Hand-over note after the visit to the vehicle builder

They build automated guided vehicles for warehouses and want a steerable drive wheel module, one unit that carries, drives and steers. They fit two to a vehicle and need about 400 modules a year. It is a mid-priced product: they compare offers, but a stopped vehicle costs them more than the part.

What it must do:
- Carry 700 kg on a 210 mm wheel, the size used across their fleet.
- Give 61 N m at the wheel continuously and reach 65 m/min.
- Give 160 N m about the steering axis, steer at least 100° to each side, and turn 90° in 2 s.
- Hold 1,200 N at the floor with the power off.
- Know its steering angle at switch-on, without a reference run.

What it fits:
- The vehicle's flat mounting plate is open in the middle and takes eight M8 screws on a 186 mm circle. It lies at most 280 mm above the floor. Only the harness plug may stand above that face.
- Everything that turns stays within 200 mm of the steering axis.
- The vehicle carries the 48 V servo drives, for a 750 W travel motor and a 200 W steering motor.
- Its harness comes down the steering axis and ends in one hooded D-sub 36W4 plug. It stands 130° of twist each way, and a failed drive must not wind it further.

Mass: 40 kg at most, for two people to lift.

Floors are indoor, dusty and wet-swept. The travel drive, down near the floor, needs IP54. A worn tyre must be changed from below with the module still bolted on.

Our shop turns, mills, cuts gears and grinds. Regular suppliers do castings of all kinds, forgings, sheet metal, mouldings, rubber, heat treatment, coatings and catalogue drive parts.

---

**What the floor does to the wheel**

700 kg is 6,870 N. I put the wheel's middle on the steering axis, so this load has no lever about it. Steering on the spot then only scrubs the tyre: with a contact patch of about 55 by 30 mm, a mean arm of 17 mm and a friction of 0.8, that takes 0.8 x 6,870 x 0.017 = 93 N m. The 160 N m asked for covers it.

The travel motor gives 2.39 N m at 3,000 rpm. For 61 N m at 95 % efficiency I need a ratio of about 27. For 65 m/min the wheel turns at 99 rpm, which allows 30 at most. So the window is narrow.

**Where the travel motor goes**

An upright motor over the wheel with a bevel gear is the familiar layout. Here the face is at most 280 mm up and the wheel takes 210, which leaves 70 mm. The stator with its windings is 60 mm long, so 10 mm would remain for bevel gear, bearings and brake. It would also sit where the harness comes down. I lay the motor on the wheel's own axis instead.

A fork round the wheel would be stiffer but would trap the tyre. I carry the wheel from one side, on a fixed spindle, and the rim comes off over the motor.

The gears go on the far side and inside the hub. One pair would need a pinion of under three teeth against the 71 that fit in the hub. Two planetary stages would do it, with planets, pins and carriers for each. Two plain pairs need four toothed pieces. The motor shaft runs through the wheel to a 14-tooth pinion of module 1, which drives 73 teeth on a countershaft. Its 13 teeth of module 1.5 drive 71 internal teeth in the hub. Both pairs have centres of 43.5 mm, so motor and wheel share an axis. The ratio is 73/14 x 71/13 = 28.5. With 14 and 72 teeth in the hub's pair it would be 26.8, and 2.39 x 26.8 x 0.95 = 60.9 N m would leave nothing over.

**The hub and what holds it**

Two 61822 thin-section bearings sit on either side of the hub's teeth, with centres 26 mm behind and 5 mm in front of the wheel's middle. The near one takes 6,870 x 26/31 = 5.8 kN, against a rating of 30.

The spindle is C45 and bolts to the bracket by seven M8 screws. At 15 kN each and a friction of 0.12 they hold 12.6 kN, well over the wheel load. The near bearing sits on the motor's front shield, which a spigot and six M6 screws hold to the spindle; at 9 kN each the screws alone hold 6.5 kN. A side pull in curves adds 105/31 = 3.4 times itself to the near bearing's load, so above some 200 N the spigot must help. The buyer must name that pull, and bearing and spigot be worked out for it. The bracket is the gear case too. Two arms reach from it over the wheel, so its foot spans 72 mm behind the wheel's middle to 33 mm in front. The load falls inside that foot and presses bracket and plate together. Without the arms it would pry them apart.

The tread is polyurethane of 92 Shore A, 16 mm thick, cast on a steel rim with five grooves. I estimate that it flattens by 7 % under load, where a soft rubber would flatten by about a quarter. The rim is 0.06 mm tight on two lands of the hub, 168 and 166 mm across. Eight M6 screws draw it on, and two threaded holes serve to jack it off.

**Turning the whole thing**

A kingpin would stand where the harness comes in. A slewing bearing leaves the middle open, 105 mm across. One row of 45 balls of 8 mm on a 154 mm circle touches its raceways at 45°, so it takes thrust and tilt alike. The drive tilts it most when the brake closes: 1,630 N at the floor, 240 mm below the balls, is 391 N m. With thrust, tilt and the sideways push together, the worst ball carries about (6,870 + 4 x 391/0.154 + 2 x 1,630)/(45 x 0.707) = 638 N. At some 50 N per square millimetre of ball diameter, a hardened groove bears 50 x 8² = 3,200 N.

The outer ring bolts to the vehicle and has 88 teeth of module 2.5. A steering motor fixed to the vehicle beside the ring would be in the way of the travel motor or its brake as they swing. So the steering drive hangs from the turning plate, and its 22-tooth pinion walks round the standing ring. A 70:1 planetary gearbox and the 4:1 mesh give 0.64 x 280 x 0.9 = 161 N m. The gearbox then gives 40 N m of its rated 42.

At the 320 N m peak the teeth push with 320/0.11/cos 20° = 3.1 kN. I carry the pinion in a needle bearing right under its teeth. With the gearbox's own bearing some 25 mm further down, it takes 3.1 x (1 + 16.5/25) = 5.1 kN of the 15 it bears, and the gearbox shaft is spared most of the bending.

A second, thin pinion turns a multi-turn absolute sensor. Over the full range it makes 2.6 turns, so a single-turn sensor would be ambiguous.

The steering teeth run in grease, and left open they could crush a finger. So a hood on the plate closes off each pinion from outside and above. Beside the ring's teeth it leaves a gap of 4.5 mm, which the cam's lobe needs, and that gap lies over 20 mm from the middle of the mesh.

A 4 mm cam ring under the outer ring trips a limit switch at 111° and meets a 12 mm pin at 115°, between the 100° needed and the 130° the harness stands. The pin sees 320/0.085 = 3.8 kN at peak torque. If a failed drive runs in at full speed, 1.12 rad/s, the servo's rotor counts most: about 0.00003 x 280² = 2.4 kg m² at the steering axis, and some 2.8 with the module. That is 0.5 x 2.8 x 1.12² = 1.8 J. I guess that gears and stop yield by 0.4 mm, which makes 2 x 1.8/0.0004 = 9 kN, or 13 with the drive still pushing. This shears the hardened pin with 13,000/113 = 115 N per square millimetre, and it bears over 500.

**Making 400 a year**

The bearing rings and hub are turned from 42CrMo4, with hardened raceways and hub teeth. The small, heavily loaded gears and shafts are case-hardened 16MnCr5. The bracket is sand cast in ductile iron and the gear cover in grey iron: the gear room and arms come nearly free in a casting, and 400 a year would not repay a die. Plate and cam are laser-cut S355. Motor housing, barrel, sensor can, brake cap and pinion guards are turned aluminium, because small castings would save little here. Only the ball spacers, 18,000 a year, earn an injection mould.

I buy the frameless motor, the steering servo and gearbox, the 6 N m spring-applied brake, encoders, switches, the other bearings and the seals.

**Leads**

All leads turn with the plate. Both motors and the brake have plugs below it, so that they can be parted for service. A loom slopes up through the plate's bore to one 36W4 socket on the steering axis. The travel motor's phases and the earths take its four 40 A poles.

**Building it and changing the tyre**

I build from the bracket outward: spindle, hub with its far bearing, countershaft, near bearing, front shield, then motor shaft and motor. The 73-tooth gear is drawn onto the countershaft from behind by a stud in the shaft's end, so no press force goes through a bearing. Cover, brake and cap follow, then encoder and wheel, the plate, the slewing bearing, the steering drive, and last the sensor's pinion, the switches, the pinion guards and the plugs.

To change a tyre, steer straight ahead, part the motors' plugs and undo their tie. Lower the steering drive by four screws, since it hangs in the wheel's way, and jack the rim off. Its 145 mm bore passes the motor's 143 mm disc.

**Check against the brief**

- 700 kg: bearings and screws bear it straight ahead by the sums above; bracket and plate are still to be worked out, and the tread is to be tested.
- 210 mm wheel: met.
- 61 N m: to be tested. The sum gives 2.39 x 28.5 x 0.95 = 64.7, and the 95 % is assumed; 90 % would still give 61.3. The test must run until the motor's heat settles.
- 65 m/min: met, 69.
- 160 N m of steering: 161 by the sum, with an assumed efficiency of 90 %; to be tested.
- 100° each way: met, 111° to the switches.
- 90° in 2 s: met at full speed, 64°/s or 1.4 s; to be tested with ramps.
- 1,200 N held: met, 6 x 28.5/0.105 = 1,630 N.
- Angle at switch-on: not shown yet. The sensor's plug has no pole for a battery, and the steering can turn unpowered, so its maker must confirm that it counts turns without power.
- Mounting holes: met, eight M8 on a 186 mm circle. Face height: met, 253 mm. Nothing of the module stands above the face.
- Within 200 mm: met, 178 at the steering motor's corner.
- 48 V, 750 W and 200 W motors: met.
- Harness plug: met, one 36W4 socket. Twist: to be tested. Hard stops limit it to 115°. By the sum above their pin bears a run-in at full speed; a trial must show that its hole in the plate does too.
- 40 kg: met, about 34 by adding up the pieces.
- IP54 on the travel drive: missed at its power and feedback plugs, which are open. Sealed ones must replace them, and may need more room under the plate. Still to be worked out are a pair that carries the motor's 19 A, and 48 A for 3 s, another for the 13 feedback cores, and the place and leads of both. The rest is to be tested. Lip seals, O-rings and gasket close it.
- Tyre change from below: met, but the steering drive must come down first.
- Price: not costed.

One weak spot must go: the model doesn't yet have the sealed plugs, and it can't be released without them.

Other weak spots stay open. At peak torque the steering gearbox bears twice its rating for a moment: its maker must allow that, or the peak must come down. The hard stop has no buffer, as the 5.5 mm between plate and ring leave no room for one that bears 3.8 kN. It relies on the drive slowing first: a failed drive that runs in at full speed can ruin the steering gearbox, which must then be replaced. The face may rise by 27 mm, and a buffer must be fitted in that room. The limit switches, their plugs and the harness socket are not sealed, and need sealed types or a splash cover. The socket has no spare pole, and the travel motor's 48 A peak overloads its 40 A poles for up to 3 s; unless the connector's maker permits it, the drive must be limited to 40 A. The steering has no brake; I have to ask the buyer whether it must hold with the power off. The hub stands 10 mm out past the rim, only 21 mm above the floor, so debris can reach it: it needs a guard. Like the front shield it is bare steel, and both need a coating against wet sweeping.

design.py (build123d, millimetres) builds the pieces and their assembly, and ends with product, the parts list, where each made piece names the folder of its shop programs. Its other words: bodies: what moves as one, the first standing still; joins: how the copies of a body hold; joints: a tree, each at 0 in the pose drawn; stops: copies that meet at the end of a range; couples: gears, screws, belts and cables; followers: pushed along until they touch; cables: drawn only; order: each copy with the way it comes from, and how far; show: about six seconds of the product at work; stands: false if it is held, hung or bolted down; mounted: what a wall, door or bench holds; part_of: the larger machine; carries: the load of its use; yearly: how many are made in a year; spec: the ratings, loads, sizes and flows of such a product; drives: what moves each axis; tools: tool points with their payload; unit: two parts of one bought reducer or screw. Part 1 of 4:

FILE: design.py
"""Steerable drive wheel for guided vehicles: 210 mm wheel, 750 W hub drive, 200 W steering drive.

Pieces of the steering axis stand on their own upright axis, with z as the height above the floor.
Pieces of the wheel's axle have z along the axle from the wheel's middle toward the motor, and y up.
A turned piece is drawn from a list of corners: (diameter, z) or (diameter, z, chamfer).
"""

import math

from build123d import *


def at_angle(radius, angle, centre=(0, 0)):
    return (centre[0] + radius * math.cos(math.radians(angle)), centre[1] + radius * math.sin(math.radians(angle)))


def polar(diameter, count, start=0, centre=(0, 0)):
    return [at_angle(diameter / 2, start + k * 360 / count, centre) for k in range(count)]


# ---------------------------------------------------------------- fits and fasteners

PILOT_PLAY, SLIP_PLAY = 0.04, 0.1  # off the diameter of a spigot that centres a bearing, and of one that only carries a cover
RIM_GRIP = 0.06  # on the hub's lands under the rim: 3.5 MPa, of which the wheel's load takes 2.2 off
STATOR_GRIP = 0.1  # off the stator's seat, which is shrunk on at 150 C and still grips 100 K over the room's temperature
BEARING_GRIP = 0.01  # on the diameter of a journal that turns under its load, k5
BEARING_PLAY = 0.02  # off the diameter of a journal that stands under its load, g6
HUB_GRIP, PIN_GRIP = 0.03, 0.02  # off the hub's bearing seats, N7, and off the holes, P7, that hold a pin or a needle cup
PITCH = {2.5: 0.45, 3: 0.5, 4: 0.7, 5: 0.8, 6: 1, 8: 1.25}  # ISO 261 coarse
TAP_DRILL = {2.5: 2.05, 3: 2.5, 4: 3.3, 5: 4.2, 6: 5, 8: 6.8}
CLEARANCE = {2.5: 2.9, 3: 3.4, 4: 4.5, 5: 5.5, 6: 6.6, 8: 9}  # ISO 273 medium
COUNTERBORE = {4: 7.5, 5: 9.5, 6: 11, 8: 14}  # for ISO 4762 heads
COUNTERSINK = 2.24  # times the thread, for ISO 10642 heads
RUN_OUT = 3  # pitches of drilled hole under a blind thread
CENTRE_HOLE = 3  # 60 degrees, for turning and grinding between centres
KEYWAY = {4: (2.5, 1.8), 5: (3, 2.3)}  # DIN 6885: depth in the shaft and in the hub
CIRCLIP_GROOVE = {11: 10.5, 15: 14.3}  # DIN 471
CIRCLIP_SLOT, CIRCLIP_T = 1.1, 1
GLAND_D, GLAND_PITCH = 8, 0.75  # fine thread of the cable glands
B6002, B6003, B6802 = (15, 32, 9), (17, 35, 10), (15, 24, 5)  # ISO 15: bore, outside, width
B61822, HK1210, HK2516 = (110, 140, 16), (12, 16, 10), (25, 32, 16)
HUB_SEAL, MOTOR_SEAL, BRAKE_SEAL, BARREL_SEAL = (120, 140, 8), (20, 35, 7), (12, 22, 7), (8, 14, 4)  # lip seals to DIN 3760: shaft, seat, width
SEAL_GRIP = 0.2  # by which a seal's rubber rim is larger than its seat
PLUG_GRIP = 0.04
DOWEL, DOWEL_L, DOWEL_DEEP, DOWEL_SHALLOW = 5, 12, 9, 7  # pressed into the deep hole
DOWEL_SEAT = DOWEL - PIN_GRIP
DOWEL_SLOT_W, DOWEL_FLOAT = DOWEL + PILOT_PLAY, 0.5  # the second dowel of a pair stands in a slot: its width, held to 0.02, and its room each way

# ---------------------------------------------------------------- heights and axes

WHEEL_D, WHEEL_W = 210, 65
AXLE_Z = WHEEL_D / 2
PLATE_LOW, PLATE_TOP, BOSS_TOP, TOP = 216, 227, 231, 253
PLATE_R, PLATE_CORNER_R, PLATE_EDGE = 126.5, 36.5, 0.5
STEER_LIMIT = 115  # to each side, at the hard stops
STEERED = 4

# ---------------------------------------------------------------- slewing bearing

STEER_MODULE, RING_TEETH, PINION_TEETH, STEER_BACKLASH = 2.5, 88, 22, 0.08  # backlash off each gear
RING_TIP_D, PINION_TIP_D = STEER_MODULE * (RING_TEETH + 2), STEER_MODULE * (PINION_TEETH + 2)
RING_D, RING_BORE, RING_LOW, TEETH_LOW, TEETH_TOP = 212, 156, 232.5, 235, 249
MOUNT_HOLES, MOUNT_DEPTH = polar(186, 8), 12  # 8 x M8 on PCD 186, to the vehicle
INNER_D, INNER_BORE, INNER_LOW, INNER_TOP, BOSS_D = 152, 105, 229.5, 249, 146
INNER_PCD = 124
INNER_HOLES, INNER_SUNK = polar(INNER_PCD, 8), 9.5
RACE_D, RACE_Z, BALL_D, BALLS = 154, 240.5, 8, 45
GROOVE_R, FLANK_R = 4.02, 4.24  # a pointed arch: its flanks touch the ball at 45 degrees, so far from the ball's middle
FLANK_SHIFT = (FLANK_R - GROOVE_R) * math.sin(math.radians(45))
BALL_PITCH = 360 / BALLS
SPACER_D, SPACER_L, SPACER_CUP = 7, 4.4, 4.05
STRIP_LEVELS, STRIP_W, STRIP_GROOVE_D = (233.5, 246), 1.5, 149
PLUG_ANGLE, PLUG_D, PLUG_IN, PLUG_OUT = -118, 9, 53, 75.6
FILLING_PLUG = [(0, PLUG_IN), (PLUG_D - 0.02, PLUG_IN, 0.4), (PLUG_D - 0.02, PLUG_OUT), (0, PLUG_OUT)]  # along x
PLUG_PIN, PLUG_PIN_R, PLUG_PIN_L, PLUG_RELIEF = 3, 60, 16, 0.2  # the balls pass the plug without load
NIPPLE_ANGLE, NIPPLE_Z, NIPPLE_DEPTH = 145, 221.5, 7.5  # in the plate's edge, where a grease gun reaches it under the vehicle
GREASE_R, GREASE_WAY = 68, 3
GREASE_PIN, GREASE_PIN_L, GREASE_RISER = 4, 12, (4.2, 11)  # the grease rises through a hollow pin, which also clocks the inner ring
GREASE_AT, GREASE_CHANNEL = at_angle(GREASE_R, NIPPLE_ANGLE), PLATE_R - GREASE_R - 1
CAM_T, CAM_BORE = 4, 184
CAM_LOW = RING_LOW - CAM_T
CAM_FLAT = 106  # with the wheel straight ahead, the steering pinion passes it downward
CAM_HOLES, CAM_THREAD = polar(198, 8, 22.5), 8
CAM_DOWELS, CAM_DOWEL, CAM_DOWEL_L, CAM_DOWEL_DEEP = [at_angle(95, 124), at_angle(95, -124)], 8, 14, 11  # spring pins, which take the stop's blow
LOBE_R, LOBE_FROM, LOBE_FULL = 115.5, 128.5, 132  # trips the switches at 111 degrees
STOP_R, STOP_PIN, STOP_PIN_L, STOP_PIN_TOP = 85, 12, 16, 232.2  # it bears 3.8 kN at the peak torque, and 9 if the wheel runs in at full speed
LUG_R, LUG_FROM, LUG_SEAT_R = 77.5, STEER_LIMIT + 1.5, 6.1  # each end of the lug cups the pin closely
LUG_SEATS = [at_angle(STOP_R, side * (STEER_LIMIT - math.degrees((LUG_SEAT_R - STOP_PIN / 2) / STOP_R))) for side in (1, -1)]

OUTER_RING = [(RING_BORE, RING_LOW, 0.5), (RING_D, RING_LOW, 0.5), (RING_D, TEETH_LOW), (RING_TIP_D, TEETH_LOW, 0.5),
              (RING_TIP_D, TEETH_TOP, 1.5), (RING_D, TEETH_TOP), (RING_D, TOP, 1), (RING_BORE, TOP, 0.8)]
INNER_RING = [(INNER_BORE, BOSS_TOP, 0.5), (BOSS_D, BOSS_TOP), (BOSS_D, INNER_LOW, 0.4), (INNER_D, INNER_LOW, 0.5),
              (INNER_D, INNER_TOP, 0.5), (INNER_BORE, INNER_TOP, 0.8)]

# ---------------------------------------------------------------- plate, pinions and sensor

PINION_ANGLE = 49
PINION_CENTRES = STEER_MODULE * (RING_TEETH + PINION_TEETH) / 2
DRIVE_AT, SENSOR_AT = at_angle(PINION_CENTRES, PINION_ANGLE), at_angle(PINION_CENTRES, -PINION_ANGLE)
UNIT_PILOT, UNIT_PCD, UNIT_SUNK, UNIT_THREAD = 40, 52, 5.5, 12  # output face of a 60 mm planetary gearbox: 4 x M5 on PCD 52
GEARBOX_HOLES, CAN_HOLES = polar(UNIT_PCD, 4), polar(UNIT_PCD, 4, 45)
SENSOR_TURN = 180 - PINION_ANGLE
SENSOR_HOLES = polar(UNIT_PCD, 4, 45 + SENSOR_TURN, SENSOR_AT)
GEARBOX_FACE, GEARBOX_THREAD, GEARBOX_PILOT_L = 209, 10, 3
OUTPUT_SHOULDER, OUTPUT_TOP, OUTPUT_KEY = GEARBOX_FACE + 5, GEARBOX_FACE + 35, (5, 25)  # that gearbox's shaft: 14 x 30
OUTPUT_KEY_Z = (OUTPUT_SHOULDER + OUTPUT_TOP) / 2
# The spacer carries the steering pinion in a needle bearing right under its teeth: 5.1 kN at the peak torque, of the 15 that it bears.
DRIVE_PILOT, DRIVE_PILOT_TOP, DRIVE_NECK_D, DRIVE_SPACER_BORE = 62, 221, 40, 27  # the pinion passes the pilot's bore
DRIVE_NECK_TOP, PINION_SEAT_D = PLATE_LOW + HK2516[2], HK2516[1] - PIN_GRIP
EAR_HOLES, EAR_R, DRIVE_FLANGE_R, DRIVE_BLANK_D = [(-37, 24), (-37, -24), (-24, -37), (24, -37)], 7, 34, 104  # a driver passes the servo from below
DRIVE_HOLES = [(DRIVE_AT[0] + x, DRIVE_AT[1] + y) for x, y in EAR_HOLES]
DRIVE_SPACER = [(UNIT_PILOT, GEARBOX_FACE, 0.4), (DRIVE_BLANK_D, GEARBOX_FACE), (DRIVE_BLANK_D, PLATE_LOW), (DRIVE_PILOT - PILOT_PLAY, PLATE_LOW),
                (DRIVE_PILOT - PILOT_PLAY, DRIVE_PILOT_TOP, 0.5), (DRIVE_NECK_D, DRIVE_PILOT_TOP), (DRIVE_NECK_D, DRIVE_NECK_TOP, 0.5),
                (PINION_SEAT_D, DRIVE_NECK_TOP, 0.5), (PINION_SEAT_D, PLATE_LOW), (DRIVE_SPACER_BORE, PLATE_LOW),
                (DRIVE_SPACER_BORE, GEARBOX_FACE + GEARBOX_PILOT_L + 0.5), (UNIT_PILOT, GEARBOX_FACE + GEARBOX_PILOT_L + 0.5)]
BRACKET_HOLES, BRACKET_SUNK = [at_angle(INNER_PCD / 2, side * a) for a in (157.5, 112.5, 67.5) for side in (1, -1)], 8.5
BRACKET_DOWELS = [(-58.5, 56), (-58.5, -56)]
SPARE_HOLES = [at_angle(121, 135), at_angle(121, -135)]
CLIP_AT, CLIP_REACH = (-10, 98), 12

PINION_BORE, PINION_CAP_D, PINION_CAP_T, CAP_PILOT = 14, 33, 2.5, 1.5
PINION_JOURNAL_D, FEEDBACK_HUB_D = HK2516[0] - 0.01, 24
SENSOR_SHOULDER = 228
STEER_TEETH_Z, FEEDBACK_TEETH_Z = (233, 246), (235.5, 241.5)
PINION_KEY, PINION_KEY_Z, CAP_THREAD = (5, 10), 233.5, 10  # key's width and length


def pinion_corners(hub, shoulder, low, top):
    return [(PINION_BORE, shoulder, 0.5), (hub, shoulder, 0.8), (hub, low), (PINION_TIP_D, low, 0.5),
            (PINION_TIP_D, top, 0.8), (PINION_BORE, top, 0.5)]


STEERING_PINION = pinion_corners(PINION_JOURNAL_D, OUTPUT_SHOULDER, *STEER_TEETH_Z)
FEEDBACK_PINION = pinion_corners(FEEDBACK_HUB_D, SENSOR_SHOULDER, *FEEDBACK_TEETH_Z)
PINION_CAP = [(0, -CAP_PILOT), (PINION_BORE - 0.1, -CAP_PILOT, 0.3), (PINION_BORE - 0.1, 0), (PINION_CAP_D, 0, 0.3),
              (PINION_CAP_D, PINION_CAP_T, 0.4), (0, PINION_CAP_T)]

CAN_D, CAN_LOW = 66, 193.5
CAN_NECK_TOP, CAN_SEAT_DEPTH, SENSOR_WAY_D = 224, 8.5, 20  # the plate closes over the can's neck
CAN_ROOM_D, CAN_CEILING, CAN_WAIST_D = 41, 208, 21
CAN_BEARINGS_Z = (211, 219)
LID_D, LID_PLAY, LID_T, LID_HOLES, LID_THREAD = 61, 0.4, 3, polar(UNIT_PCD, 3, 60), 6.5
CAN_GLAND_Z, CAN_GLAND_THREAD, CAN_FLAT, FLAT_D = 202.5, 7, 32.3, 14
SENSOR_D, SENSOR_T, SENSOR_HOLES_IN_CAN, SENSOR_THREAD = 38, 7, polar(32, 2, 90), 6
SENSOR_PLUG_X, SENSOR_PLUG = 12, (5, 5, 2)  # JST SH of four poles, on the sensor's back
SENSOR_BACK = CAN_CEILING - SENSOR_T
SENSOR_SHAFT_LOW, SENSOR_SHAFT_TOP, SENSOR_COLLAR_D, MAGNET_D, MAGNET_T = 208.5, 239.5, 17.5, 6, 3
MAGNET_SEAT = (MAGNET_D + 0.1, MAGNET_T - 1)  # diameter and depth
SENSOR_CAN = [(CAN_ROOM_D, CAN_LOW + LID_T), (LID_D, CAN_LOW + LID_T), (LID_D, CAN_LOW, 0.3), (CAN_D, CAN_LOW, 0.5), (CAN_D, PLATE_LOW, 0.4),
              (UNIT_PILOT - PILOT_PLAY, PLATE_LOW), (UNIT_PILOT - PILOT_PLAY, CAN_NECK_TOP, 0.8), (B6802[1], CAN_NECK_TOP, 0.4),
              (B6802[1], CAN_BEARINGS_Z[1]), (CAN_WAIST_D, CAN_BEARINGS_Z[1]), (CAN_WAIST_D, CAN_BEARINGS_Z[0] + B6802[2]),
              (B6802[1], CAN_BEARINGS_Z[0] + B6802[2]), (B6802[1], CAN_CEILING, 0.4), (CAN_ROOM_D, CAN_CEILING)]
SENSOR_SHAFT = [(0, SENSOR_SHAFT_LOW), (B6802[0] + BEARING_GRIP, SENSOR_SHAFT_LOW, 0.3), (B6802[0] + BEARING_GRIP, CAN_NECK_TOP),
                (SENSOR_COLLAR_D, CAN_NECK_TOP), (SENSOR_COLLAR_D, SENSOR_SHOULDER), (PINION_BORE - 0.02, SENSOR_SHOULDER),
                (PINION_BORE - 0.02, SENSOR_SHAFT_TOP, 0.3), (0, SENSOR_SHAFT_TOP)]

GEARBOX_D, GEARBOX_LOW, ADAPTER_LOW, GEARBOX_RATIO = 60, 154.5, 146.5, 70
SERVO_W, SERVO_PILOT, SERVO_SHAFT, SERVO_HOLES = 60, 50, 14, polar(70, 4, 45)  # 60 mm servo flange: 4 holes on PCD 70
SERVO_FLANGE_T, SERVO_LOW, SERVO_END, SERVO_SEAMS, SEAM_W = 7, 74, 60, (96, 134), 0.5
SERVO_OUTLETS, OUTLET_TOP = [(-39, -9), (-39, 9)], 91  # the M12 plugs of encoder and power stand upward
ROUND_PLUG = {8: (10, 32, 6.5), 12: (14.5, 44, 9)}  # IEC 61076-2, moulded on: outside, length, reach of the thread

SWITCH_R, SWITCH_ANGLE, SWITCH_L, SWITCH_H, SWITCH_T = 127.5, 24, 23, 13, 8.5
SWITCH_HOLES, SWITCH_THREAD, SWITCH_TABS = [(-9, 4.2), (9, -4.2)], 7.5, (-7, -1)
LEVER_HINGE, LEVER_L, LEVER_TILT, LEVER_SWING, ROLLER_D = (-9.5, 7.6), 20, 5, 6.5, 4


def by_switch(x, y, side):
    """A point of a switch on the plate; side is -1 for the near one."""
    cx, cy = at_angle(y, 180 - SWITCH_ANGLE, at_angle(x, 90 - SWITCH_ANGLE, at_angle(SWITCH_R, -SWITCH_ANGLE)))
    return (cx, -side * cy)


SWITCH_SCREWS = [by_switch(x, y, side) for side in (-1, 1) for x, y in SWITCH_HOLES]
# The cover's x runs along its bend, from the corner next to the ring.
COVER_T, COVER_BEND, COVER_DROP, COVER_AT, COVER_TURN = 1.2, 1.2, 8, (101, -62), -47
COVER_OUTLINE = [(0, 0), (34, 0), (5, 32), (-5.5, 30.5)]
COVER_SKIRT = (4, 33)
COVER_HOLES = [at_angle(math.dist(p, COVER_AT), math.degrees(math.atan2(p[1] - COVER_AT[1], p[0] - COVER_AT[0])) - COVER_TURN) for p in SWITCH_SCREWS[:2]]

# A hood over each pinion. Beside the ring it stays clear of the cam's lobe, and its lid reaches over the ring's teeth.
GUARD_R, GUARD_T, GUARD_FOOT_R, GUARD_FOOT_T, GUARD_CEILING = 32.8, 1.5, 5, 2.5, 250
GUARD_SIDE_R, GUARD_LID_R = 117, 107.5  # from the steering axis
GUARD_HOLES = [(DRIVE_AT[0] + x, side * (DRIVE_AT[1] + y)) for side in (1, -1) for x, y in ((-28, 27), (-38, 8))]  # the far guard's two come first

# ---------------------------------------------------------------- harness

TRAY_D, TRAY_T, TRAY_EDGE, TRAY_HOLES = 104, 3, 24, [(0, 47), (0, -47)]  # it keeps the leads off the wheel
TRAY_TOP = PLATE_LOW + TRAY_T
SOCKET_FLANGE, SOCKET_SHELL, SOCKET_HOLES = (15.4, 67, 1), (11.1, 52.8, 6), polar(61.1, 2, 90)  # D-sub 36W4, shell size 5 of IEC 60807
POWER_PINS, POWER_PIN_D, SIGNAL_PITCH = (-21, -14, 14, 21), 3.6, (2.3, 2.77)
SOCKET_BACK, STANDOFF_L, JACK_POST_L, STUD_L = (13, 53), 10, 5, 6  # the leads are potted into its back, and leave sideways
SOCKET_Z = TRAY_TOP + STANDOFF_L
LOOM_Z, RAMP_X = 222.5, 32  # the leads lie side by side on the socket plate, and slope down beside the wheel
STRAP_W, STRAP_T, TIE_HEAD, TIE_EYE_T = 3.6, 1.2, (6.4, 4.6), 1.8
TIE_X, TIE_SLOT, TIE_SPAN = 16, (5, 3), 51
POLE, POLE_OVERLAP = (7.9, 24.6, 8.4), 8  # a Powerpole 45 housing; four are dovetailed in a row
MICRO_FIT_SOCKET, MICRO_FIT_PLUG, MICRO_FIT_NOSE = (24.9, 17, 9), (21.9, 7.8, 8.3), (20.9, 6.2, 6.7)  # Micro-Fit 3.0, 2 x 7 poles
PLUGS_X, POWER_Y, FEEDBACK_Y, PLUG_TIE_Y = 76, 24, 31, 16.5  # the travel motor's plugs hang under the plate, and part at these y
POWER_Z = PLATE_LOW - STRAP_T - POLE[2] / 2
FEEDBACK_Z = POWER_Z - (POLE[2] + MICRO_FIT_SOCKET[2]) / 2
POLES_X = [(k - 1.5) * POLE[0] for k in range(4)]
TIE_EYE_X = 27
PLUG_TIE_AT = (PLUGS_X + TIE_EYE_X, PLUG_TIE_Y)

# ---------------------------------------------------------------- hub gearing

FIRST_MODULE, MOTOR_TEETH, GEAR_TEETH = 1, 14, 73
SECOND_MODULE, COUNTER_TEETH, HUB_TEETH = 1.5, 13, 71
SHIFT, HUB_BACKLASH = 0.3, 0.05  # the pinions are shifted out, their mates by as much the other way
COUNTER_Y = FIRST_MODULE * (MOTOR_TEETH + GEAR_TEETH) / 2
COUNTER_AT = (0, COUNTER_Y)
TIP_CUT = 0.1  # off the motor pinion's teeth, whose tips stay 0.6 wide and keep a soft core
MOTOR_TIP_D, GEAR_TIP_D = FIRST_MODULE * (MOTOR_TEETH + 2 + 2 * SHIFT - 2 * TIP_CUT), FIRST_MODULE * (GEAR_TEETH + 2 - 2 * SHIFT)
COUNTER_TIP_D = SECOND_MODULE * (COUNTER_TEETH + 2 + 2 * SHIFT)
HUB_TIP_D, HUB_ROOT_D = 104.7, SECOND_MODULE * (HUB_TEETH + 2.5 + 2 * SHIFT)
TRAVEL_RATIO = GEAR_TEETH / MOTOR_TEETH * HUB_TEETH / COUNTER_TEETH

# ---------------------------------------------------------------- bracket, gear cover and brake

CASE_FACE, CASE_WALL, CASE_FLOOR, CASE_BACK = -45, -47, -56.5, -72  # spindle's seat, parting, floor of the gear room, cover's seat
CASE_TOP, CASE_R, CASE_HALF, DRAFT = PLATE_LOW - AXLE_Z, 61, 73, 1.5
CASE_PAD, ARM_ROOT_R = [((0, 0), 58), ((0, 11), 55)], 4  # the spindle's seat closes all round the countershaft's bearing
ROOM_R, ROOM_NECK_R = 41, 22
ARM, ARM_END = [(42, 102), (66, 87), (72, 87), (72, CASE_TOP), (42, CASE_TOP)], 33
SPIGOT_D, SPIGOT_L, SHAFT_WAY_D, COUNTER_WAY_D = 44, 4, 28, 27
SPINDLE_HOLES, SPINDLE_SEAT = [at_angle(41, 135 + 45 * k) for k in range(7)], -16
SPINDLE_DOWEL, SHIELD_DOWEL = at_angle(44, 202.5), at_angle(44, -22.5)
SPINDLE_THREAD, CASE_THREAD, BRACKET_THREAD, ARM_THREAD, TRAY_THREAD = 14, 11, 16, 25, 6.5
COVER_R, COVER_TOP_R, COVER_FACE, COVER_SPOT, SPOT_D = 60.5, 54.5, -80, -78.5, 10
CASE_HOLES = [at_angle(48, a, COUNTER_AT) for a in (0, 60, 120, 180)] + [at_angle(54.5, a) for a in (210, 270, 330)]
CASE_DOWELS = [(53, 13), (-53, 13)]
WELL_D, WELL_BORE, WELL_END, REGISTER_D, REGISTER_L, COVER_LIP_D = 94, 86, -95, 89, 3, 15
BRAKE_FACE, BRAKE_THREAD = -84, 7  # the screws' holes are blind, so that no grease reaches the lining
BRAKE_D, BRAKE_L, BRAKE_DISC, BRAKE_PLATE, BRAKE_GAP, BRAKE_SLEEVE = 82, 27, 5.5, 4.5, 0.2, 7
BRAKE_BORE, BRAKE_HOLES = 11, polar(70, 3, 30)
BRAKE_HUB_Z = (-100, BRAKE_FACE - 1)  # the hub stands clear of the cover, and the disc floats on its spline
SPLINE_MODULE, SPLINE_TEETH, SPLINE_PLAY, LINING_D, DISC_COLLAR_D, DISC_COLLAR_L = 1, 22, 0.08, 61, 30, 13
BRAKE_BACK = BRAKE_FACE - BRAKE_L
BRAKE_CAP_D, BRAKE_CAP_BORE, BRAKE_CAP_END, BRAKE_LEAD_Z, BRAKE_BUSH = 92, 85, -113.5, -102, (7, 3.8)  # bush: slot, and a bore that grips the cable
BRAKE_CAP = [(0, BRAKE_CAP_END), (BRAKE_CAP_D, BRAKE_CAP_END, 1), (BRAKE_CAP_D, WELL_END - 0.2), (REGISTER_D - SLIP_PLAY, WELL_END - 0.2),
             (REGISTER_D - SLIP_PLAY, WELL_END + 2.5, 0.4), (BRAKE_CAP_BORE, WELL_END + 2.5, 0.3), (BRAKE_CAP_BORE, BRAKE_BACK), (0, BRAKE_BACK)]

# ---------------------------------------------------------------- spindle, hub and wheel

FAR_BEARING_Z, NEAR_BEARING_Z = -34, -3
JOURNAL_D, HUB_SEAT_D, NEEDLE_SEAT_D = B61822[0] - BEARING_PLAY, B61822[1] - HUB_GRIP, HK1210[1] - PIN_GRIP
CORE_FROM, NEAR_SHOULDER = FAR_BEARING_Z + B61822[2], NEAR_BEARING_Z + B61822[2]
CORE_D, SPINDLE_FLANGE_D, SPINDLE_FLANGE_T, POCKET_D, COUNTER_HOLE_D = 103, 128, 1.5, 28, 19
SHIELD_HOLES, SHIELD_SEAT, SHIELD_THREAD, RING_RELIEF = polar(55, 6), 19, 15, 0.6
SPINDLE = [(SHAFT_WAY_D, CASE_FACE - SPIGOT_L + 0.3, 0.3), (SPIGOT_D - PILOT_PLAY, CASE_FACE - SPIGOT_L + 0.3, 0.6), (SPIGOT_D - PILOT_PLAY, CASE_FACE),
           (SPINDLE_FLANGE_D, CASE_FACE, 0.3), (SPINDLE_FLANGE_D, CASE_FACE + SPINDLE_FLANGE_T), (HUB_SEAL[0], CASE_FACE + SPINDLE_FLANGE_T),
           (HUB_SEAL[0], FAR_BEARING_Z, 1), (JOURNAL_D, FAR_BEARING_Z), (JOURNAL_D, CORE_FROM, 0.8), (CORE_D, CORE_FROM),
           (CORE_D, NEAR_BEARING_Z, 0.5), (B6003[1], NEAR_BEARING_Z, 0.6), (B6003[1], CASE_FACE), (SHAFT_WAY_D, CASE_FACE)]

HUB_D, HUB_FROM, HUB_TO, HUB_SHOULDER_D, HUB_TEETH_Z = 166, -43, 22, 132, (-17, -4)
HUB_STEP_D, LAND_W = 168, 12  # the rim is tight on two lands of different size, so that its screws draw it on and two more push it off
HUB_LANDS, HUB_STEP_Z = (HUB_STEP_D + RIM_GRIP, HUB_D + RIM_GRIP), LAND_W - WHEEL_W / 2
RING_GEAR = [(HUB_SEAT_D, HUB_FROM, 0.8), (HUB_LANDS[0], HUB_FROM, 0.5), (HUB_LANDS[0], HUB_STEP_Z, 0.4), (HUB_LANDS[1], HUB_STEP_Z),
             (HUB_LANDS[1], HUB_TO, 1), (HUB_SEAT_D, HUB_TO, 0.8),
             (HUB_SEAT_D, NEAR_BEARING_Z), (HUB_SHOULDER_D, NEAR_BEARING_Z), (HUB_SHOULDER_D, HUB_TEETH_Z[1]), (HUB_TIP_D, HUB_TEETH_Z[1], 0.4),
             (HUB_TIP_D, HUB_TEETH_Z[0], 0.4), (HUB_SHOULDER_D, HUB_TEETH_Z[0]), (HUB_SHOULDER_D, CORE_FROM), (HUB_SEAT_D, CORE_FROM)]
RIM_D, RIM_MOUTH, RIM_FLANGE_BORE, RIM_FLOOR, TREAD_W, TREAD_EDGE_R, WHEEL_TURN = 178, 169, 145, 26, 60, 5, 24
RIM_PCD, RIM_SCREW = 155, 6
RIM_SCREW_L, RIM_THREAD = 20, 18  # the screws catch in the hub before the rim meets its lands
RIM_HOLES, JACK_HOLES = polar(RIM_PCD, 8), polar(RIM_PCD, 2, -22.5)
RIM_GROOVE_D, RIM_GROOVES = 176.4, [(z - 2, z + 2) for z in range(-24, 25, 12)]  # they key the tread against the scrub of steering
RIM = [(HUB_STEP_D, -WHEEL_W / 2, 0.8), (RIM_D, -WHEEL_W / 2), (RIM_D, WHEEL_W / 2), (RIM_MOUTH, WHEEL_W / 2, 0.8), (RIM_MOUTH, RIM_FLOOR),
       (RIM_FLANGE_BORE, RIM_FLOOR, 0.4), (RIM_FLANGE_BORE, HUB_TO, 0.3), (HUB_D, HUB_TO), (HUB_D, HUB_TO - LAND_W), (HUB_STEP_D, HUB_TO - LAND_W - 2)]

GEAR_TEETH_Z, GEAR_BACK, GEAR_HUB_D, GEAR_NOSE_D, GEAR_POCKET = (-68.5, -58.5), -72.5, 25, 19, (28, 4)  # the hub reaches into the cover
GEAR_KEY, GEAR_KEY_ANGLES = (5, 16), (0, 180)  # two square-ended keys: 35 MPa at the rated torque, 87 when the brake closes
GEAR_FRONT = CASE_FACE - B6002[2]
REDUCTION_GEAR = [(B6002[0], GEAR_BACK, 0.3), (GEAR_HUB_D, GEAR_BACK, 0.4), (GEAR_HUB_D, GEAR_TEETH_Z[0]), (GEAR_TIP_D, GEAR_TEETH_Z[0], 0.4),
                  (GEAR_TIP_D, GEAR_TEETH_Z[1], 0.4), (GEAR_HUB_D, GEAR_TEETH_Z[1]), (GEAR_HUB_D, GEAR_FRONT - 0.6), (GEAR_NOSE_D, GEAR_FRONT - 0.6),
                  (GEAR_NOSE_D, GEAR_FRONT), (B6002[0], GEAR_FRONT, 0.4)]
COUNTER_ENDS, COUNTER_D, COUNTER_TEETH_Z, NEEDLE_DEPTH = (-75, 8.5), 18, (-17.5, -3.5), 13
COUNTER_NECK = (16.5, -27)  # diameter, and where it begins: room for the hob to run out
DRAW_SCREW, DRAW_THREAD = 5, 10  # the threaded centre, by which the reduction gear is drawn onto its tight seat
COUNTER_KEYWAY = (GEAR_KEY[0], GEAR_FRONT - COUNTER_ENDS[0] + GEAR_KEY[0])  # open at the shaft's end
COUNTER_KEYWAY_Z = GEAR_FRONT - COUNTER_KEYWAY[1] / 2
COUNTERSHAFT = [(0, COUNTER_ENDS[0]), (B6002[0] + BEARING_GRIP, COUNTER_ENDS[0], 0.3), (B6002[0] + BEARING_GRIP, CASE_FACE), (COUNTER_D, CASE_FACE),
                (COUNTER_D, COUNTER_NECK[1]), (COUNTER_NECK[0], COUNTER_NECK[1]), (COUNTER_NECK[0], COUNTER_TEETH_Z[0]), (COUNTER_TIP_D, COUNTER_TEETH_Z[0], 0.4), (COUNTER_TIP_D, COUNTER_TEETH_Z[1], 0.4),
                (HK1210[0] - 0.01, COUNTER_TEETH_Z[1]), (HK1210[0] - 0.01, COUNTER_ENDS[1], 0.8), (0, COUNTER_ENDS[1])]

# ---------------------------------------------------------------- travel motor

MOTOR_D, MOTOR_FROM, MOTOR_TO, FLANGE_TO, DISC_D = 94, 26, 100, 107.5, 143
STATOR_D, STATOR_BORE, STACK_Z, WINDING_L, WINDING_D, SLOTS, POLES = 76, 45, (43, 85), 9, (46.5, 71), 12, 10
ROTOR_BORE, AIR_GAP, STATOR_SHOULDER_D, MOTOR_SPIGOT = 22, 0.6, 73, 5.5
STATOR_PIN, STATOR_PIN_L, STATOR_PIN_ANGLE, STATOR_GROOVE = 3, 10, 345, (1.5, 3.1)  # the pin keeps the stator from turning
STATOR_SEAT_D, STACK_MIDDLE = STATOR_D - STATOR_GRIP, sum(STACK_Z) / 2
ORING, ORING_GROOVE_D, ORING_GROOVE_W = (73, 1.5), 73.6, 2
FRONT_ORING_Z, REAR_ORING_Z = MOTOR_FROM + 2.5, MOTOR_TO - 2.5
TIE_HOLES, TIE_SUNK, TIE_THREAD = polar(84, 4, 30), 4.2, 14.5
SHIELD_FACE, SHIELD_BORE = MOTOR_FROM + MOTOR_SPIGOT, 24
MOTOR_SEAL_Z = 23.5
FRONT_SHIELD = [(SHIELD_BORE, NEAR_BEARING_Z - SPIGOT_L, 0.3), (B6003[1] - PILOT_PLAY, NEAR_BEARING_Z - SPIGOT_L, 0.6), (B6003[1] - PILOT_PLAY, NEAR_BEARING_Z),
                (JOURNAL_D, NEAR_BEARING_Z, 0.8), (JOURNAL_D, NEAR_SHOULDER), (HUB_SEAL[0], NEAR_SHOULDER, 1), (HUB_SEAL[0], HUB_TO + 0.6),
                (DISC_D, HUB_TO + 0.6, 0.3), (DISC_D, MOTOR_FROM, 0.4), (STATOR_D - PILOT_PLAY, MOTOR_FROM), (STATOR_D - PILOT_PLAY, SHIELD_FACE, 0.6),
                (MOTOR_SEAL[1], SHIELD_FACE, 0.6), (MOTOR_SEAL[1], MOTOR_SEAL_Z), (SHIELD_BORE, MOTOR_SEAL_Z)]
MOTOR_HOUSING = [(STATOR_D, MOTOR_FROM, 0.6), (MOTOR_D, MOTOR_FROM, 0.3), (MOTOR_D, MOTOR_TO, 0.3), (STATOR_D, MOTOR_TO, 0.6), (STATOR_D, STACK_Z[1] + 3),
                 (STATOR_SEAT_D, STACK_Z[1] + 1), (STATOR_SEAT_D, STACK_Z[0]), (STATOR_SHOULDER_D, STACK_Z[0]), (STATOR_SHOULDER_D, SHIELD_FACE + 1),
                 (STATOR_D, SHIELD_FACE + 1)]
REAR_BEARING_Z, WAVE_H, REAR_BOSS_TO, REAR_BORE = 95, 1.7, 113.5, 16
BARREL_D, BARREL_BORE, BARREL_FLOOR, BARREL_TO, BARREL_HOLE = 65, 58, 130, 135, 11
REAR_FLOOR = REAR_BEARING_Z + B6003[2] + WAVE_H
REAR_SHIELD = [(B6003[1], MOTOR_TO - MOTOR_SPIGOT, 0.5), (STATOR_D - PILOT_PLAY, MOTOR_TO - MOTOR_SPIGOT, 0.6), (STATOR_D - PILOT_PLAY, MOTOR_TO),
               (MOTOR_D, MOTOR_TO, 0.3), (MOTOR_D, FLANGE_TO, 0.6), (BARREL_BORE - SLIP_PLAY, FLANGE_TO), (BARREL_BORE - SLIP_PLAY, REAR_BOSS_TO, 0.6),
               (REAR_BORE, REAR_BOSS_TO, 0.3), (REAR_BORE, REAR_FLOOR + 0.6), (SHAFT_WAY_D, REAR_FLOOR + 0.6), (SHAFT_WAY_D, REAR_FLOOR), (B6003[1], REAR_FLOOR)]
BARREL = [(BARREL_BORE, FLANGE_TO, 0.4), (BARREL_D, FLANGE_TO, 0.3), (BARREL_D, BARREL_TO, 0.8), (BARREL_SEAL[1], BARREL_TO, 0.4),
          (BARREL_SEAL[1], BARREL_TO - BARREL_SEAL[2]), (BARREL_HOLE, BARREL_TO - BARREL_SEAL[2]), (BARREL_HOLE, BARREL_FLOOR), (BARREL_BORE, BARREL_FLOOR)]
BARREL_SCREW_ANGLES, BARREL_SCREW_Z, BARREL_THREAD = (166, 286, 46), 110.8, 6
LEAD_ANGLE, LEAD_R, LEAD_SLOT, LEAD_Z, LEAD_HOLE = 108, 23.5, (20, 5), 121.5, 15
PHASE_D, EARTH_D, LEAD_PITCH, BUSH_DEPTH, LEAD_SLOPE = 3.4, 2.4, 4, 4, 0.55  # the leads pass the bush leaning toward the encoder
LEAD_WAYS = [(PHASE_D, k * LEAD_PITCH, -0.5, 0) for k in (-1, 0, 1)] + [(EARTH_D, -3.6, 3.3, 0.5)]  # diameter, place across and along the axle, slope across
GLAND_ANGLE, GLAND_Z, BARREL_FLAT = 210, 125.5, 31.8
TETHER_ANGLES, TETHER_R, TETHER_T = (100, 150, 280, 330), 27, 0.4
TETHER_HOLES = [at_angle(TETHER_R, a) for a in TETHER_ANGLES]
BOARD_D, BOARD_BORE, BOARD_T, BOARD_PCD, BOARD_STANDOFF, HALL_R = 39, 14, 1.6, 31, 3, 10
BOARD_HOLES, BOARD_SCREWS = polar(BOARD_PCD, 3, 60), polar(BOARD_PCD, 3, 60 + GLAND_ANGLE)
BOARD_Z, BOARD_HOLE_D, BOARD_THREAD = REAR_BOSS_TO + BOARD_STANDOFF, 2.7, 4.3
TARGET_D, TARGET_BORE, TARGET_T, TARGET_Z = 24, 14, 3, 120.5
TARGET_SHAFT, TARGET_HUB_D, TARGET_HUB_TO, TARGET_SCREW_Z = 10, 20, 129, 126.2
TARGET_FLAT, TARGET_FLAT_W = 4.3, 4  # in line with the rotor's key; a jig glues the magnet with a pole on the set screw, so the motor needs no timing
MAGNET_HUB = [(TARGET_SHAFT, TARGET_Z, 0.3), (TARGET_BORE - 0.06, TARGET_Z, 0.3), (TARGET_BORE - 0.06, TARGET_Z + TARGET_T), (TARGET_HUB_D, TARGET_Z + TARGET_T, 0.3),
              (TARGET_HUB_D, TARGET_HUB_TO, 0.3), (TARGET_SHAFT, TARGET_HUB_TO, 0.3)]
ENCODER_D, ENCODER_BORE, ENCODER_FROM, ENCODER_SEAM, ENCODER_TO = 48, 8, 138.5, 142, 163.5
ENCODER_SCREW_ANGLES, ENCODER_SCREW_Z, ENCODER_NOTCH_ANGLE, ENCODER_NOTCH = (120, 240, 0), 152, 92, (3, 13, 4)  # notch: along, across, deep
ENCODER_LEAD_ANGLE, ENCODER_LEAD_Z = 345, 156

MOTOR_SHAFT_ENDS, MOTOR_TEETH_Z, COLLAR_D, COLLAR_Z = (-103, 152), (-69.5, -57.5), 26, (STACK_Z[1] + 1, STACK_Z[1] + 5)
MOTOR_KEY, BRAKE_KEY_Z, ROTOR_KEY_Z = (4, 12), sum(BRAKE_HUB_Z) / 2, STACK_MIDDLE
MOTOR_SHAFT = [(0, MOTOR_SHAFT_ENDS[0]), (BRAKE_BORE - 0.02, MOTOR_SHAFT_ENDS[0], 0.4), (BRAKE_BORE - 0.02, BRAKE_HUB_Z[1]), (BRAKE_SEAL[0], BRAKE_HUB_Z[1], 0.2),
               (BRAKE_SEAL[0], MOTOR_TEETH_Z[0]), (MOTOR_TIP_D, MOTOR_TEETH_Z[0], 0.4), (MOTOR_TIP_D, CASE_FACE - 0.5), (B6003[0] + BEARING_GRIP, CASE_FACE),
               (B6003[0] + BEARING_GRIP, CASE_FACE + B6003[2]), (MOTOR_SEAL[0], CASE_FACE + B6003[2], 0.5), (MOTOR_SEAL[0], STACK_Z[0] - 3),
               (ROTOR_BORE - 0.03, STACK_Z[0] - 3, 0.5), (ROTOR_BORE - 0.03, COLLAR_Z[0]), (COLLAR_D, COLLAR_Z[0]), (COLLAR_D, COLLAR_Z[1], 0.5),
               (ROTOR_BORE, COLLAR_Z[1]), (ROTOR_BORE, REAR_BEARING_Z, 0.3), (B6003[0] + BEARING_GRIP, REAR_BEARING_Z),
               (B6003[0] + BEARING_GRIP, REAR_BEARING_Z + B6003[2] + 0.6, 0.5), (BRAKE_SEAL[0], REAR_BEARING_Z + B6003[2] + 0.6), (BRAKE_SEAL[0], TARGET_Z),
               (TARGET_SHAFT - 0.03, TARGET_Z), (TARGET_SHAFT - 0.03, TARGET_HUB_TO, 0.4), (ENCODER_BORE - 0.01, TARGET_HUB_TO),
               (ENCODER_BORE - 0.01, MOTOR_SHAFT_ENDS[1], 0.4), (0, MOTOR_SHAFT_ENDS[1])]
HOB_NECK = (BRAKE_SEAL[0], MOTOR_TEETH_Z[1], CASE_FACE - 1)  # diameter, from, to: room for the hob to run out
SHAFT_END_THREAD = 9

# ---------------------------------------------------------------- sketches and features

BELOW = (Align.CENTER, Align.CENTER, Align.MAX)
ABOVE = (Align.CENTER, Align.CENTER, Align.MIN)


def broken(corners):
    """The outline (radius, z) of a turned piece, with its chamfers."""
    points, out = [Vector(c[0] / 2, c[1]) for c in corners], []
    for k, corner in enumerate(corners):
        here, near = points[k], (points[k - 1], points[(k + 1) % len(points)])
        out += [here + (p - here).normalized() * corner[2] for p in near] if len(corner) > 2 else [here]
    return [(p.X, p.Y) for p in out]


def half_section(corners):
    with BuildSketch(Plane.XZ) as section:
        Polygon(*broken(corners), align=None)
    return section.sketch


def sleeve(bore, outside, low, high, edge=0):
    """Half the section of a plain ring or disc."""
    edge = (edge,) if edge else ()
    inner = edge if bore else ()
    return half_section([(bore, low, *inner), (outside, low, *edge), (outside, high, *edge), (bore, high, *inner)])


def circlip_groove(shaft, face):
    """Half the section of the groove whose upper flank lies at the face."""
    return sleeve(CIRCLIP_GROOVE[shaft], shaft + 1, face - CIRCLIP_SLOT, face)


def oring_groove(z):
    return sleeve(ORING_GROOVE_D, STATOR_D + 1, z - ORING_GROOVE_W / 2, z + ORING_GROOVE_W / 2)


def raceway(side):
    """Side is 1 in the outer ring and -1 in the inner one."""
    with BuildSketch(Plane.XZ) as section:
        for way, mode in ((1, Mode.ADD), (-1, Mode.INTERSECT)):
            with Locations((RACE_D / 2 - side * FLANK_SHIFT, RACE_Z + way * FLANK_SHIFT)):
                Circle(FLANK_R, mode=mode)
    return section.sketch


def tangent_angle(a, b):
    """The way from the centres of two discs (centre, radius) to their common tangent, on the right going from a to b."""
    (p, r), (q, s) = a, b
    return math.degrees(math.atan2(q[1] - p[1], q[0] - p[0]) - math.acos((r - s) / math.dist(p, q)))


def wrapped(discs, z=0):
    """The outline of a band drawn anticlockwise round discs (centre, radius)."""
    ways = [tangent_angle(a, b) for a, b in zip(discs, discs[1:] + discs[:1])]
    with BuildSketch(Plane.XY.offset(z)) as outline:
        with BuildLine():
            for k, (centre, radius) in enumerate(discs):
                following = discs[(k + 1) % len(discs)]
                CenterArc(centre, radius, ways[k - 1], (ways[k] - ways[k - 1]) % 360)
                Line(at_angle(radius, ways[k], centre), at_angle(following[1], ways[k], following[0]))
        make_face()
    return outline.sketch


def flank(module, teeth, shift, thinning, low_d, high_d):
    """Radius and angle from the tooth's middle along a 20 degree involute flank."""
    pressure = math.radians(20)
    base = module * teeth / 2 * math.cos(pressure)
    half = (math.pi / 2 + 2 * shift * math.tan(pressure) - thinning / module) / teeth + math.tan(pressure) - pressure
    first, last = (math.sqrt(max((d / 2 / base) ** 2 - 1, 0)) for d in (low_d, high_d))
    rolls = [first + (last - first) * k / 5 for k in range(6)]
    return [(base * math.hypot(1, roll), math.degrees(half - roll + math.atan(roll))) for roll in rolls]


def toothed(module, teeth, z, shift=0, thinning=0, root_d=None, tip_d=None):
    """The outline of a gear with a tooth on +x. Its tips stand over the blank, which gives them their diameter."""
    root_d = root_d or module * (teeth - 2.5 + 2 * shift)
    side = flank(module, teeth, shift, thinning, root_d, tip_d or module * (teeth + 2.1 + 2 * shift))
    step, foot = 360 / teeth, side[0][1]
    with BuildSketch(Plane.XY.offset(z)) as outline:
        with BuildLine():
            for k in range(teeth):
                rising, falling = ([at_angle(r, k * step + way * a) for r, a in side] for way in (-1, 1))
                Spline(*rising)
                Line(rising[-1], falling[-1])
                Spline(*falling[::-1])
                if side[0][0] > root_d / 2 + 0.01:
                    Line(at_angle(root_d / 2, k * step - foot), rising[0])
                    Line(falling[0], at_angle(root_d / 2, k * step + foot))
                CenterArc((0, 0), root_d / 2, k * step + foot, step - 2 * foot)
        make_face()
    return outline.sketch


def tooth_gaps(module, teeth, z, shift=0, thinning=0):
    with BuildSketch(Plane.XY.offset(z)) as gaps:
        Circle(module * (teeth / 2 + 3))
        add(toothed(module, teeth, 0, shift, thinning), mode=Mode.SUBTRACT)
    return gaps.sketch


def hub_keyway(bore, width, z):
    with BuildSketch(Plane.XY.offset(z)) as keyway:
        Rectangle(bore / 2 + KEYWAY[width][1], width, align=(Align.MIN, Align.CENTER))
    return keyway.sketch


def key_seat(shaft, key, z):
    """The floor of a keyway on the +x side of a shaft."""
    return Plane((shaft / 2 - KEYWAY[key[0]][0], 0, z), x_dir=(0, 0, 1), z_dir=(1, 0, 0))


def shaft_keyway(shaft, key, z):
    with BuildSketch(key_seat(shaft, key, z)) as keyway:
        SlotOverall(key[1], key[0])
    return keyway.sketch


def notch(width, reach):
    """A slot that is round about the origin and open toward +x."""
    with BuildSketch() as slot:
        Circle(width / 2)
        Rectangle(reach, width, align=(Align.MIN, Align.CENTER))
    return slot.sketch


def dowel_slot_ends(pair):
    """The slot for the second dowel of a pair points at the first, so that it only clocks the piece."""
    first, second = pair
    way = math.degrees(math.atan2(first[1] - second[1], first[0] - second[0]))
    return [at_angle(side * DOWEL_FLOAT, way, second) for side in (1, -1)]


def dowel_slot(pair, z):
    with BuildSketch(Plane.XY.offset(z)) as slot:
        SlotCenterPoint(pair[1], dowel_slot_ends(pair)[0], DOWEL_SLOT_W)
    return slot.sketch


def from_above(points, z):
    return [Location((x, y, z)) for x, y in points]


def from_below(points, z):
    return [Location((x, y, z), (180, 0, 0)) for x, y in points]


def radial(angle, radius, z, inward=False):
    """A place on a round wall, with its z pointing away from the axis, or toward it."""
    way = at_angle(-1 if inward else 1, angle)
    return Location(Plane((*at_angle(radius, angle), z), x_dir=(0, 0, 1), z_dir=(*way, 0)))

def from_case_top(points):
    """Places on the bracket's top face, from places on the plate."""
    return [Location((y, CASE_TOP, x), (-90, 0, 0)) for x, y in points]


def drilled(diameter, depth):
    Cylinder(diameter / 2, depth, align=BELOW, mode=Mode.SUBTRACT)


def pointed(diameter, depth):
    """A blind hole that ends in the 118 degree point of its drill."""
    drilled(diameter, depth)
    with Locations((0, 0, -depth)):
        Cone(0, diameter / 2, diameter / 2 / math.tan(math.radians(59)), align=BELOW, mode=Mode.SUBTRACT)


def tapped(size, depth):
    drilled(size, depth)
    drilled(TAP_DRILL[size], depth + RUN_OUT * PITCH[size])


def counterbored(size, depth, sunk):
    drilled(CLEARANCE[size], depth)
    drilled(COUNTERBORE[size], sunk)


def centred():
    Cone(0, CENTRE_HOLE / 2, CENTRE_HOLE / 2 / math.tan(math.radians(30)), align=BELOW, mode=Mode.SUBTRACT)


def countersunk(size, depth):
    drilled(CLEARANCE[size], depth)
    Cone(0, COUNTERSINK * size / 2, COUNTERSINK * size / 2, align=BELOW, mode=Mode.SUBTRACT)


# ---------------------------------------------------------------- made pieces of the steering axis


def make_outer_ring():
    with BuildPart() as ring:
        revolve(half_section(OUTER_RING), Axis.Z)
        revolve(raceway(1), Axis.Z, mode=Mode.SUBTRACT)
        extrude(tooth_gaps(STEER_MODULE, RING_TEETH, RING_LOW, thinning=STEER_BACKLASH), TOP - RING_LOW, mode=Mode.SUBTRACT)
        with Locations(*from_above(MOUNT_HOLES, TOP)):
            tapped(8, MOUNT_DEPTH)
        with Locations(*from_below(CAM_HOLES, RING_LOW)):
            tapped(4, CAM_THREAD)
        with Locations(*from_below(CAM_DOWELS, RING_LOW)):
            pointed(CAM_DOWEL, CAM_DOWEL_DEEP)
    return ring.part


def make_inner_ring():
    with BuildPart() as ring:
        revolve(half_section(INNER_RING), Axis.Z)
        revolve(raceway(-1), Axis.Z, mode=Mode.SUBTRACT)
        for z in STRIP_LEVELS:
            revolve(sleeve(STRIP_GROOVE_D, INNER_D + 1, z, z + STRIP_W), Axis.Z, mode=Mode.SUBTRACT)
        with Locations(*from_above(INNER_HOLES, INNER_TOP)):
            counterbored(8, INNER_TOP - INNER_LOW, INNER_SUNK)
        with Locations(radial(PLUG_ANGLE, INNER_D / 2, RACE_Z)):
            drilled(PLUG_D, (INNER_D - INNER_BORE) / 2 + 1)
        with Locations((*at_angle(PLUG_PIN_R, PLUG_ANGLE), INNER_TOP)):
            drilled(PLUG_PIN, INNER_TOP - INNER_LOW)
        with Locations(*from_below([GREASE_AT], BOSS_TOP)):
            pointed(*GREASE_RISER)
        with Locations(radial(NIPPLE_ANGLE, INNER_D / 2, RACE_Z)):
            drilled(GREASE_WAY, INNER_D / 2 - GREASE_R)
    return ring.part


def make_filling_plug():
    with BuildPart() as plug:
        with BuildSketch(Plane.XY.offset(RACE_Z)):
            Polygon(*[(x, r) for r, x in broken(FILLING_PLUG)], align=None)
        revolve(axis=Axis((0, 0, RACE_Z), (1, 0, 0)))
        with Locations((0, 0, RACE_Z)):
            Torus(RACE_D / 2, GROOVE_R + PLUG_RELIEF, mode=Mode.SUBTRACT)
        with Locations((PLUG_PIN_R, 0, RACE_Z + PLUG_D)):
            drilled(PLUG_PIN, 2 * PLUG_D)
    return plug.part


def make_ball_spacer():
    reach = RACE_D / 2 * math.sin(math.radians(BALL_PITCH / 2))  # to the middle of the next ball
    waist = SPACER_D + SPACER_L * math.tan(math.radians(DRAFT))
    with BuildPart() as spacer:
        revolve(half_section([(0, -SPACER_L / 2), (SPACER_D, -SPACER_L / 2), (waist, 0), (SPACER_D, SPACER_L / 2), (0, SPACER_L / 2)]), Axis.Z)
        with Locations((0, 0, reach), (0, 0, -reach)):
            Sphere(SPACER_CUP, mode=Mode.SUBTRACT)
    return spacer.part


def cam_outline():
    base = RING_TIP_D / 2
    with BuildSketch() as outline:
        with BuildLine():
            CenterArc((0, 0), base, -LOBE_FROM, 2 * LOBE_FROM)
            CenterArc((0, 0), LOBE_R, LOBE_FULL, 360 - 2 * LOBE_FULL)
            for side in (1, -1):
                Line(at_angle(base, side * LOBE_FROM), at_angle(LOBE_R, side * LOBE_FULL))
        make_face()
        with BuildLine():
            CenterArc((0, 0), CAM_BORE / 2, -LUG_FROM, 2 * LUG_FROM)
            CenterArc((0, 0), LUG_R, LUG_FROM, 360 - 2 * LUG_FROM)
            for side in (1, -1):
                Line(at_angle(CAM_BORE / 2, side * LUG_FROM), at_angle(LUG_R, side * LUG_FROM))
        make_face(mode=Mode.SUBTRACT)
        with Locations(*LUG_SEATS):
            Circle(LUG_SEAT_R, mode=Mode.SUBTRACT)
        with PolarLocations(CAM_FLAT, 1, PINION_ANGLE):
            Rectangle(base, base, align=(Align.MIN, Align.CENTER), mode=Mode.SUBTRACT)
    return outline.sketch


def make_cam_ring():
    with BuildPart() as cam:
        extrude(cam_outline(), CAM_T)
        with Locations(*from_below(CAM_HOLES, 0)):
            countersunk(4, CAM_T)
        with Locations(*from_below(CAM_DOWELS, 0)):
            drilled(CAM_DOWEL, CAM_T)
    return cam.part


def plate_outline(z=0):
    return wrapped([((0, 0), PLATE_R), (SENSOR_AT, PLATE_CORNER_R), (DRIVE_AT, PLATE_CORNER_R)], z)


def make_main_plate():
    with BuildPart() as plate:
        extrude(plate_outline(PLATE_LOW), PLATE_TOP - PLATE_LOW)
        chamfer(plate.edges().group_by(Axis.Z)[-1], PLATE_EDGE)
        with BuildSketch(Plane.XY.offset(PLATE_TOP)):
            Circle((BOSS_D - PILOT_PLAY) / 2)
        extrude(amount=BOSS_TOP - PLATE_TOP)
        chamfer(plate.edges().group_by(Axis.Z)[-1], 0.4)
        with Locations((0, 0, BOSS_TOP)):
            drilled(INNER_BORE, BOSS_TOP - PLATE_LOW)
        with Locations(*from_above(INNER_HOLES, BOSS_TOP)):
            tapped(8, BOSS_TOP - PLATE_LOW)
        with Locations(*from_above(BRACKET_HOLES, BOSS_TOP)):
            counterbored(8, BOSS_TOP - PLATE_LOW, BRACKET_SUNK)
        for points, diameter in (([DRIVE_AT], DRIVE_PILOT), ([SENSOR_AT], SENSOR_WAY_D), (BRACKET_DOWELS[:1], DOWEL), ([(STOP_R, 0)], STOP_PIN - PIN_GRIP)):
            with Locations(*from_above(points, PLATE_TOP)):
                drilled(diameter, PLATE_TOP - PLATE_LOW)
        extrude(dowel_slot(BRACKET_DOWELS, PLATE_LOW), PLATE_TOP - PLATE_LOW, mode=Mode.SUBTRACT)
        with Locations(*from_below([SENSOR_AT], PLATE_LOW)):
            drilled(UNIT_PILOT, CAN_SEAT_DEPTH)
        with Locations(*from_above(SENSOR_HOLES, PLATE_TOP)):
            counterbored(5, PLATE_TOP - PLATE_LOW, UNIT_SUNK)
        with Locations(*from_above(SWITCH_SCREWS, PLATE_TOP)):
            tapped(2.5, SWITCH_THREAD)
        for points, size in (([*SPARE_HOLES, CLIP_AT, PLUG_TIE_AT, *GUARD_HOLES], 4), (DRIVE_HOLES, 6)):
            with Locations(*from_above(points, PLATE_TOP)):
                tapped(size, PLATE_TOP - PLATE_LOW)
        with Locations(radial(NIPPLE_ANGLE, PLATE_R, NIPPLE_Z)):
            drilled(6, NIPPLE_DEPTH)
            pointed(TAP_DRILL[6], GREASE_CHANNEL)
        with Locations((*GREASE_AT, BOSS_TOP)):
            drilled(GREASE_PIN, BOSS_TOP - NIPPLE_Z)
    return plate.part


def pinion(corners, shoulder, low, top):
    with BuildPart() as gear:
        revolve(half_section(corners), Axis.Z)
        extrude(tooth_gaps(STEER_MODULE, PINION_TEETH, low, thinning=STEER_BACKLASH), top - low, mode=Mode.SUBTRACT)
        extrude(hub_keyway(PINION_BORE, PINION_KEY[0], shoulder), top - shoulder, mode=Mode.SUBTRACT)
    return gear.part


def make_steering_pinion():
    return pinion(STEERING_PINION, OUTPUT_SHOULDER, *STEER_TEETH_Z)


def make_feedback_pinion():
    return pinion(FEEDBACK_PINION, SENSOR_SHOULDER, *FEEDBACK_TEETH_Z)


def drive_flange(z):
    return wrapped([((0, 0), DRIVE_FLANGE_R), *[(hole, EAR_R) for hole in EAR_HOLES]], z)


def make_gearbox_spacer():
    with BuildPart() as spacer:
        revolve(half_section(DRIVE_SPACER), Axis.Z)
        extrude(drive_flange(GEARBOX_FACE), DRIVE_NECK_TOP - GEARBOX_FACE, mode=Mode.INTERSECT)
        with Locations(*from_above(GEARBOX_HOLES, DRIVE_PILOT_TOP)):
            drilled(CLEARANCE[5], DRIVE_PILOT_TOP - GEARBOX_FACE)
        with Locations(*from_above(EAR_HOLES, PLATE_LOW)):
            drilled(CLEARANCE[6], PLATE_LOW - GEARBOX_FACE)
    return spacer.part


def make_pinion_cap():
    with BuildPart() as cap:
        revolve(half_section(PINION_CAP), Axis.Z)
        with Locations((0, 0, PINION_CAP_T)):
            countersunk(5, PINION_CAP_T + CAP_PILOT)
    return cap.part
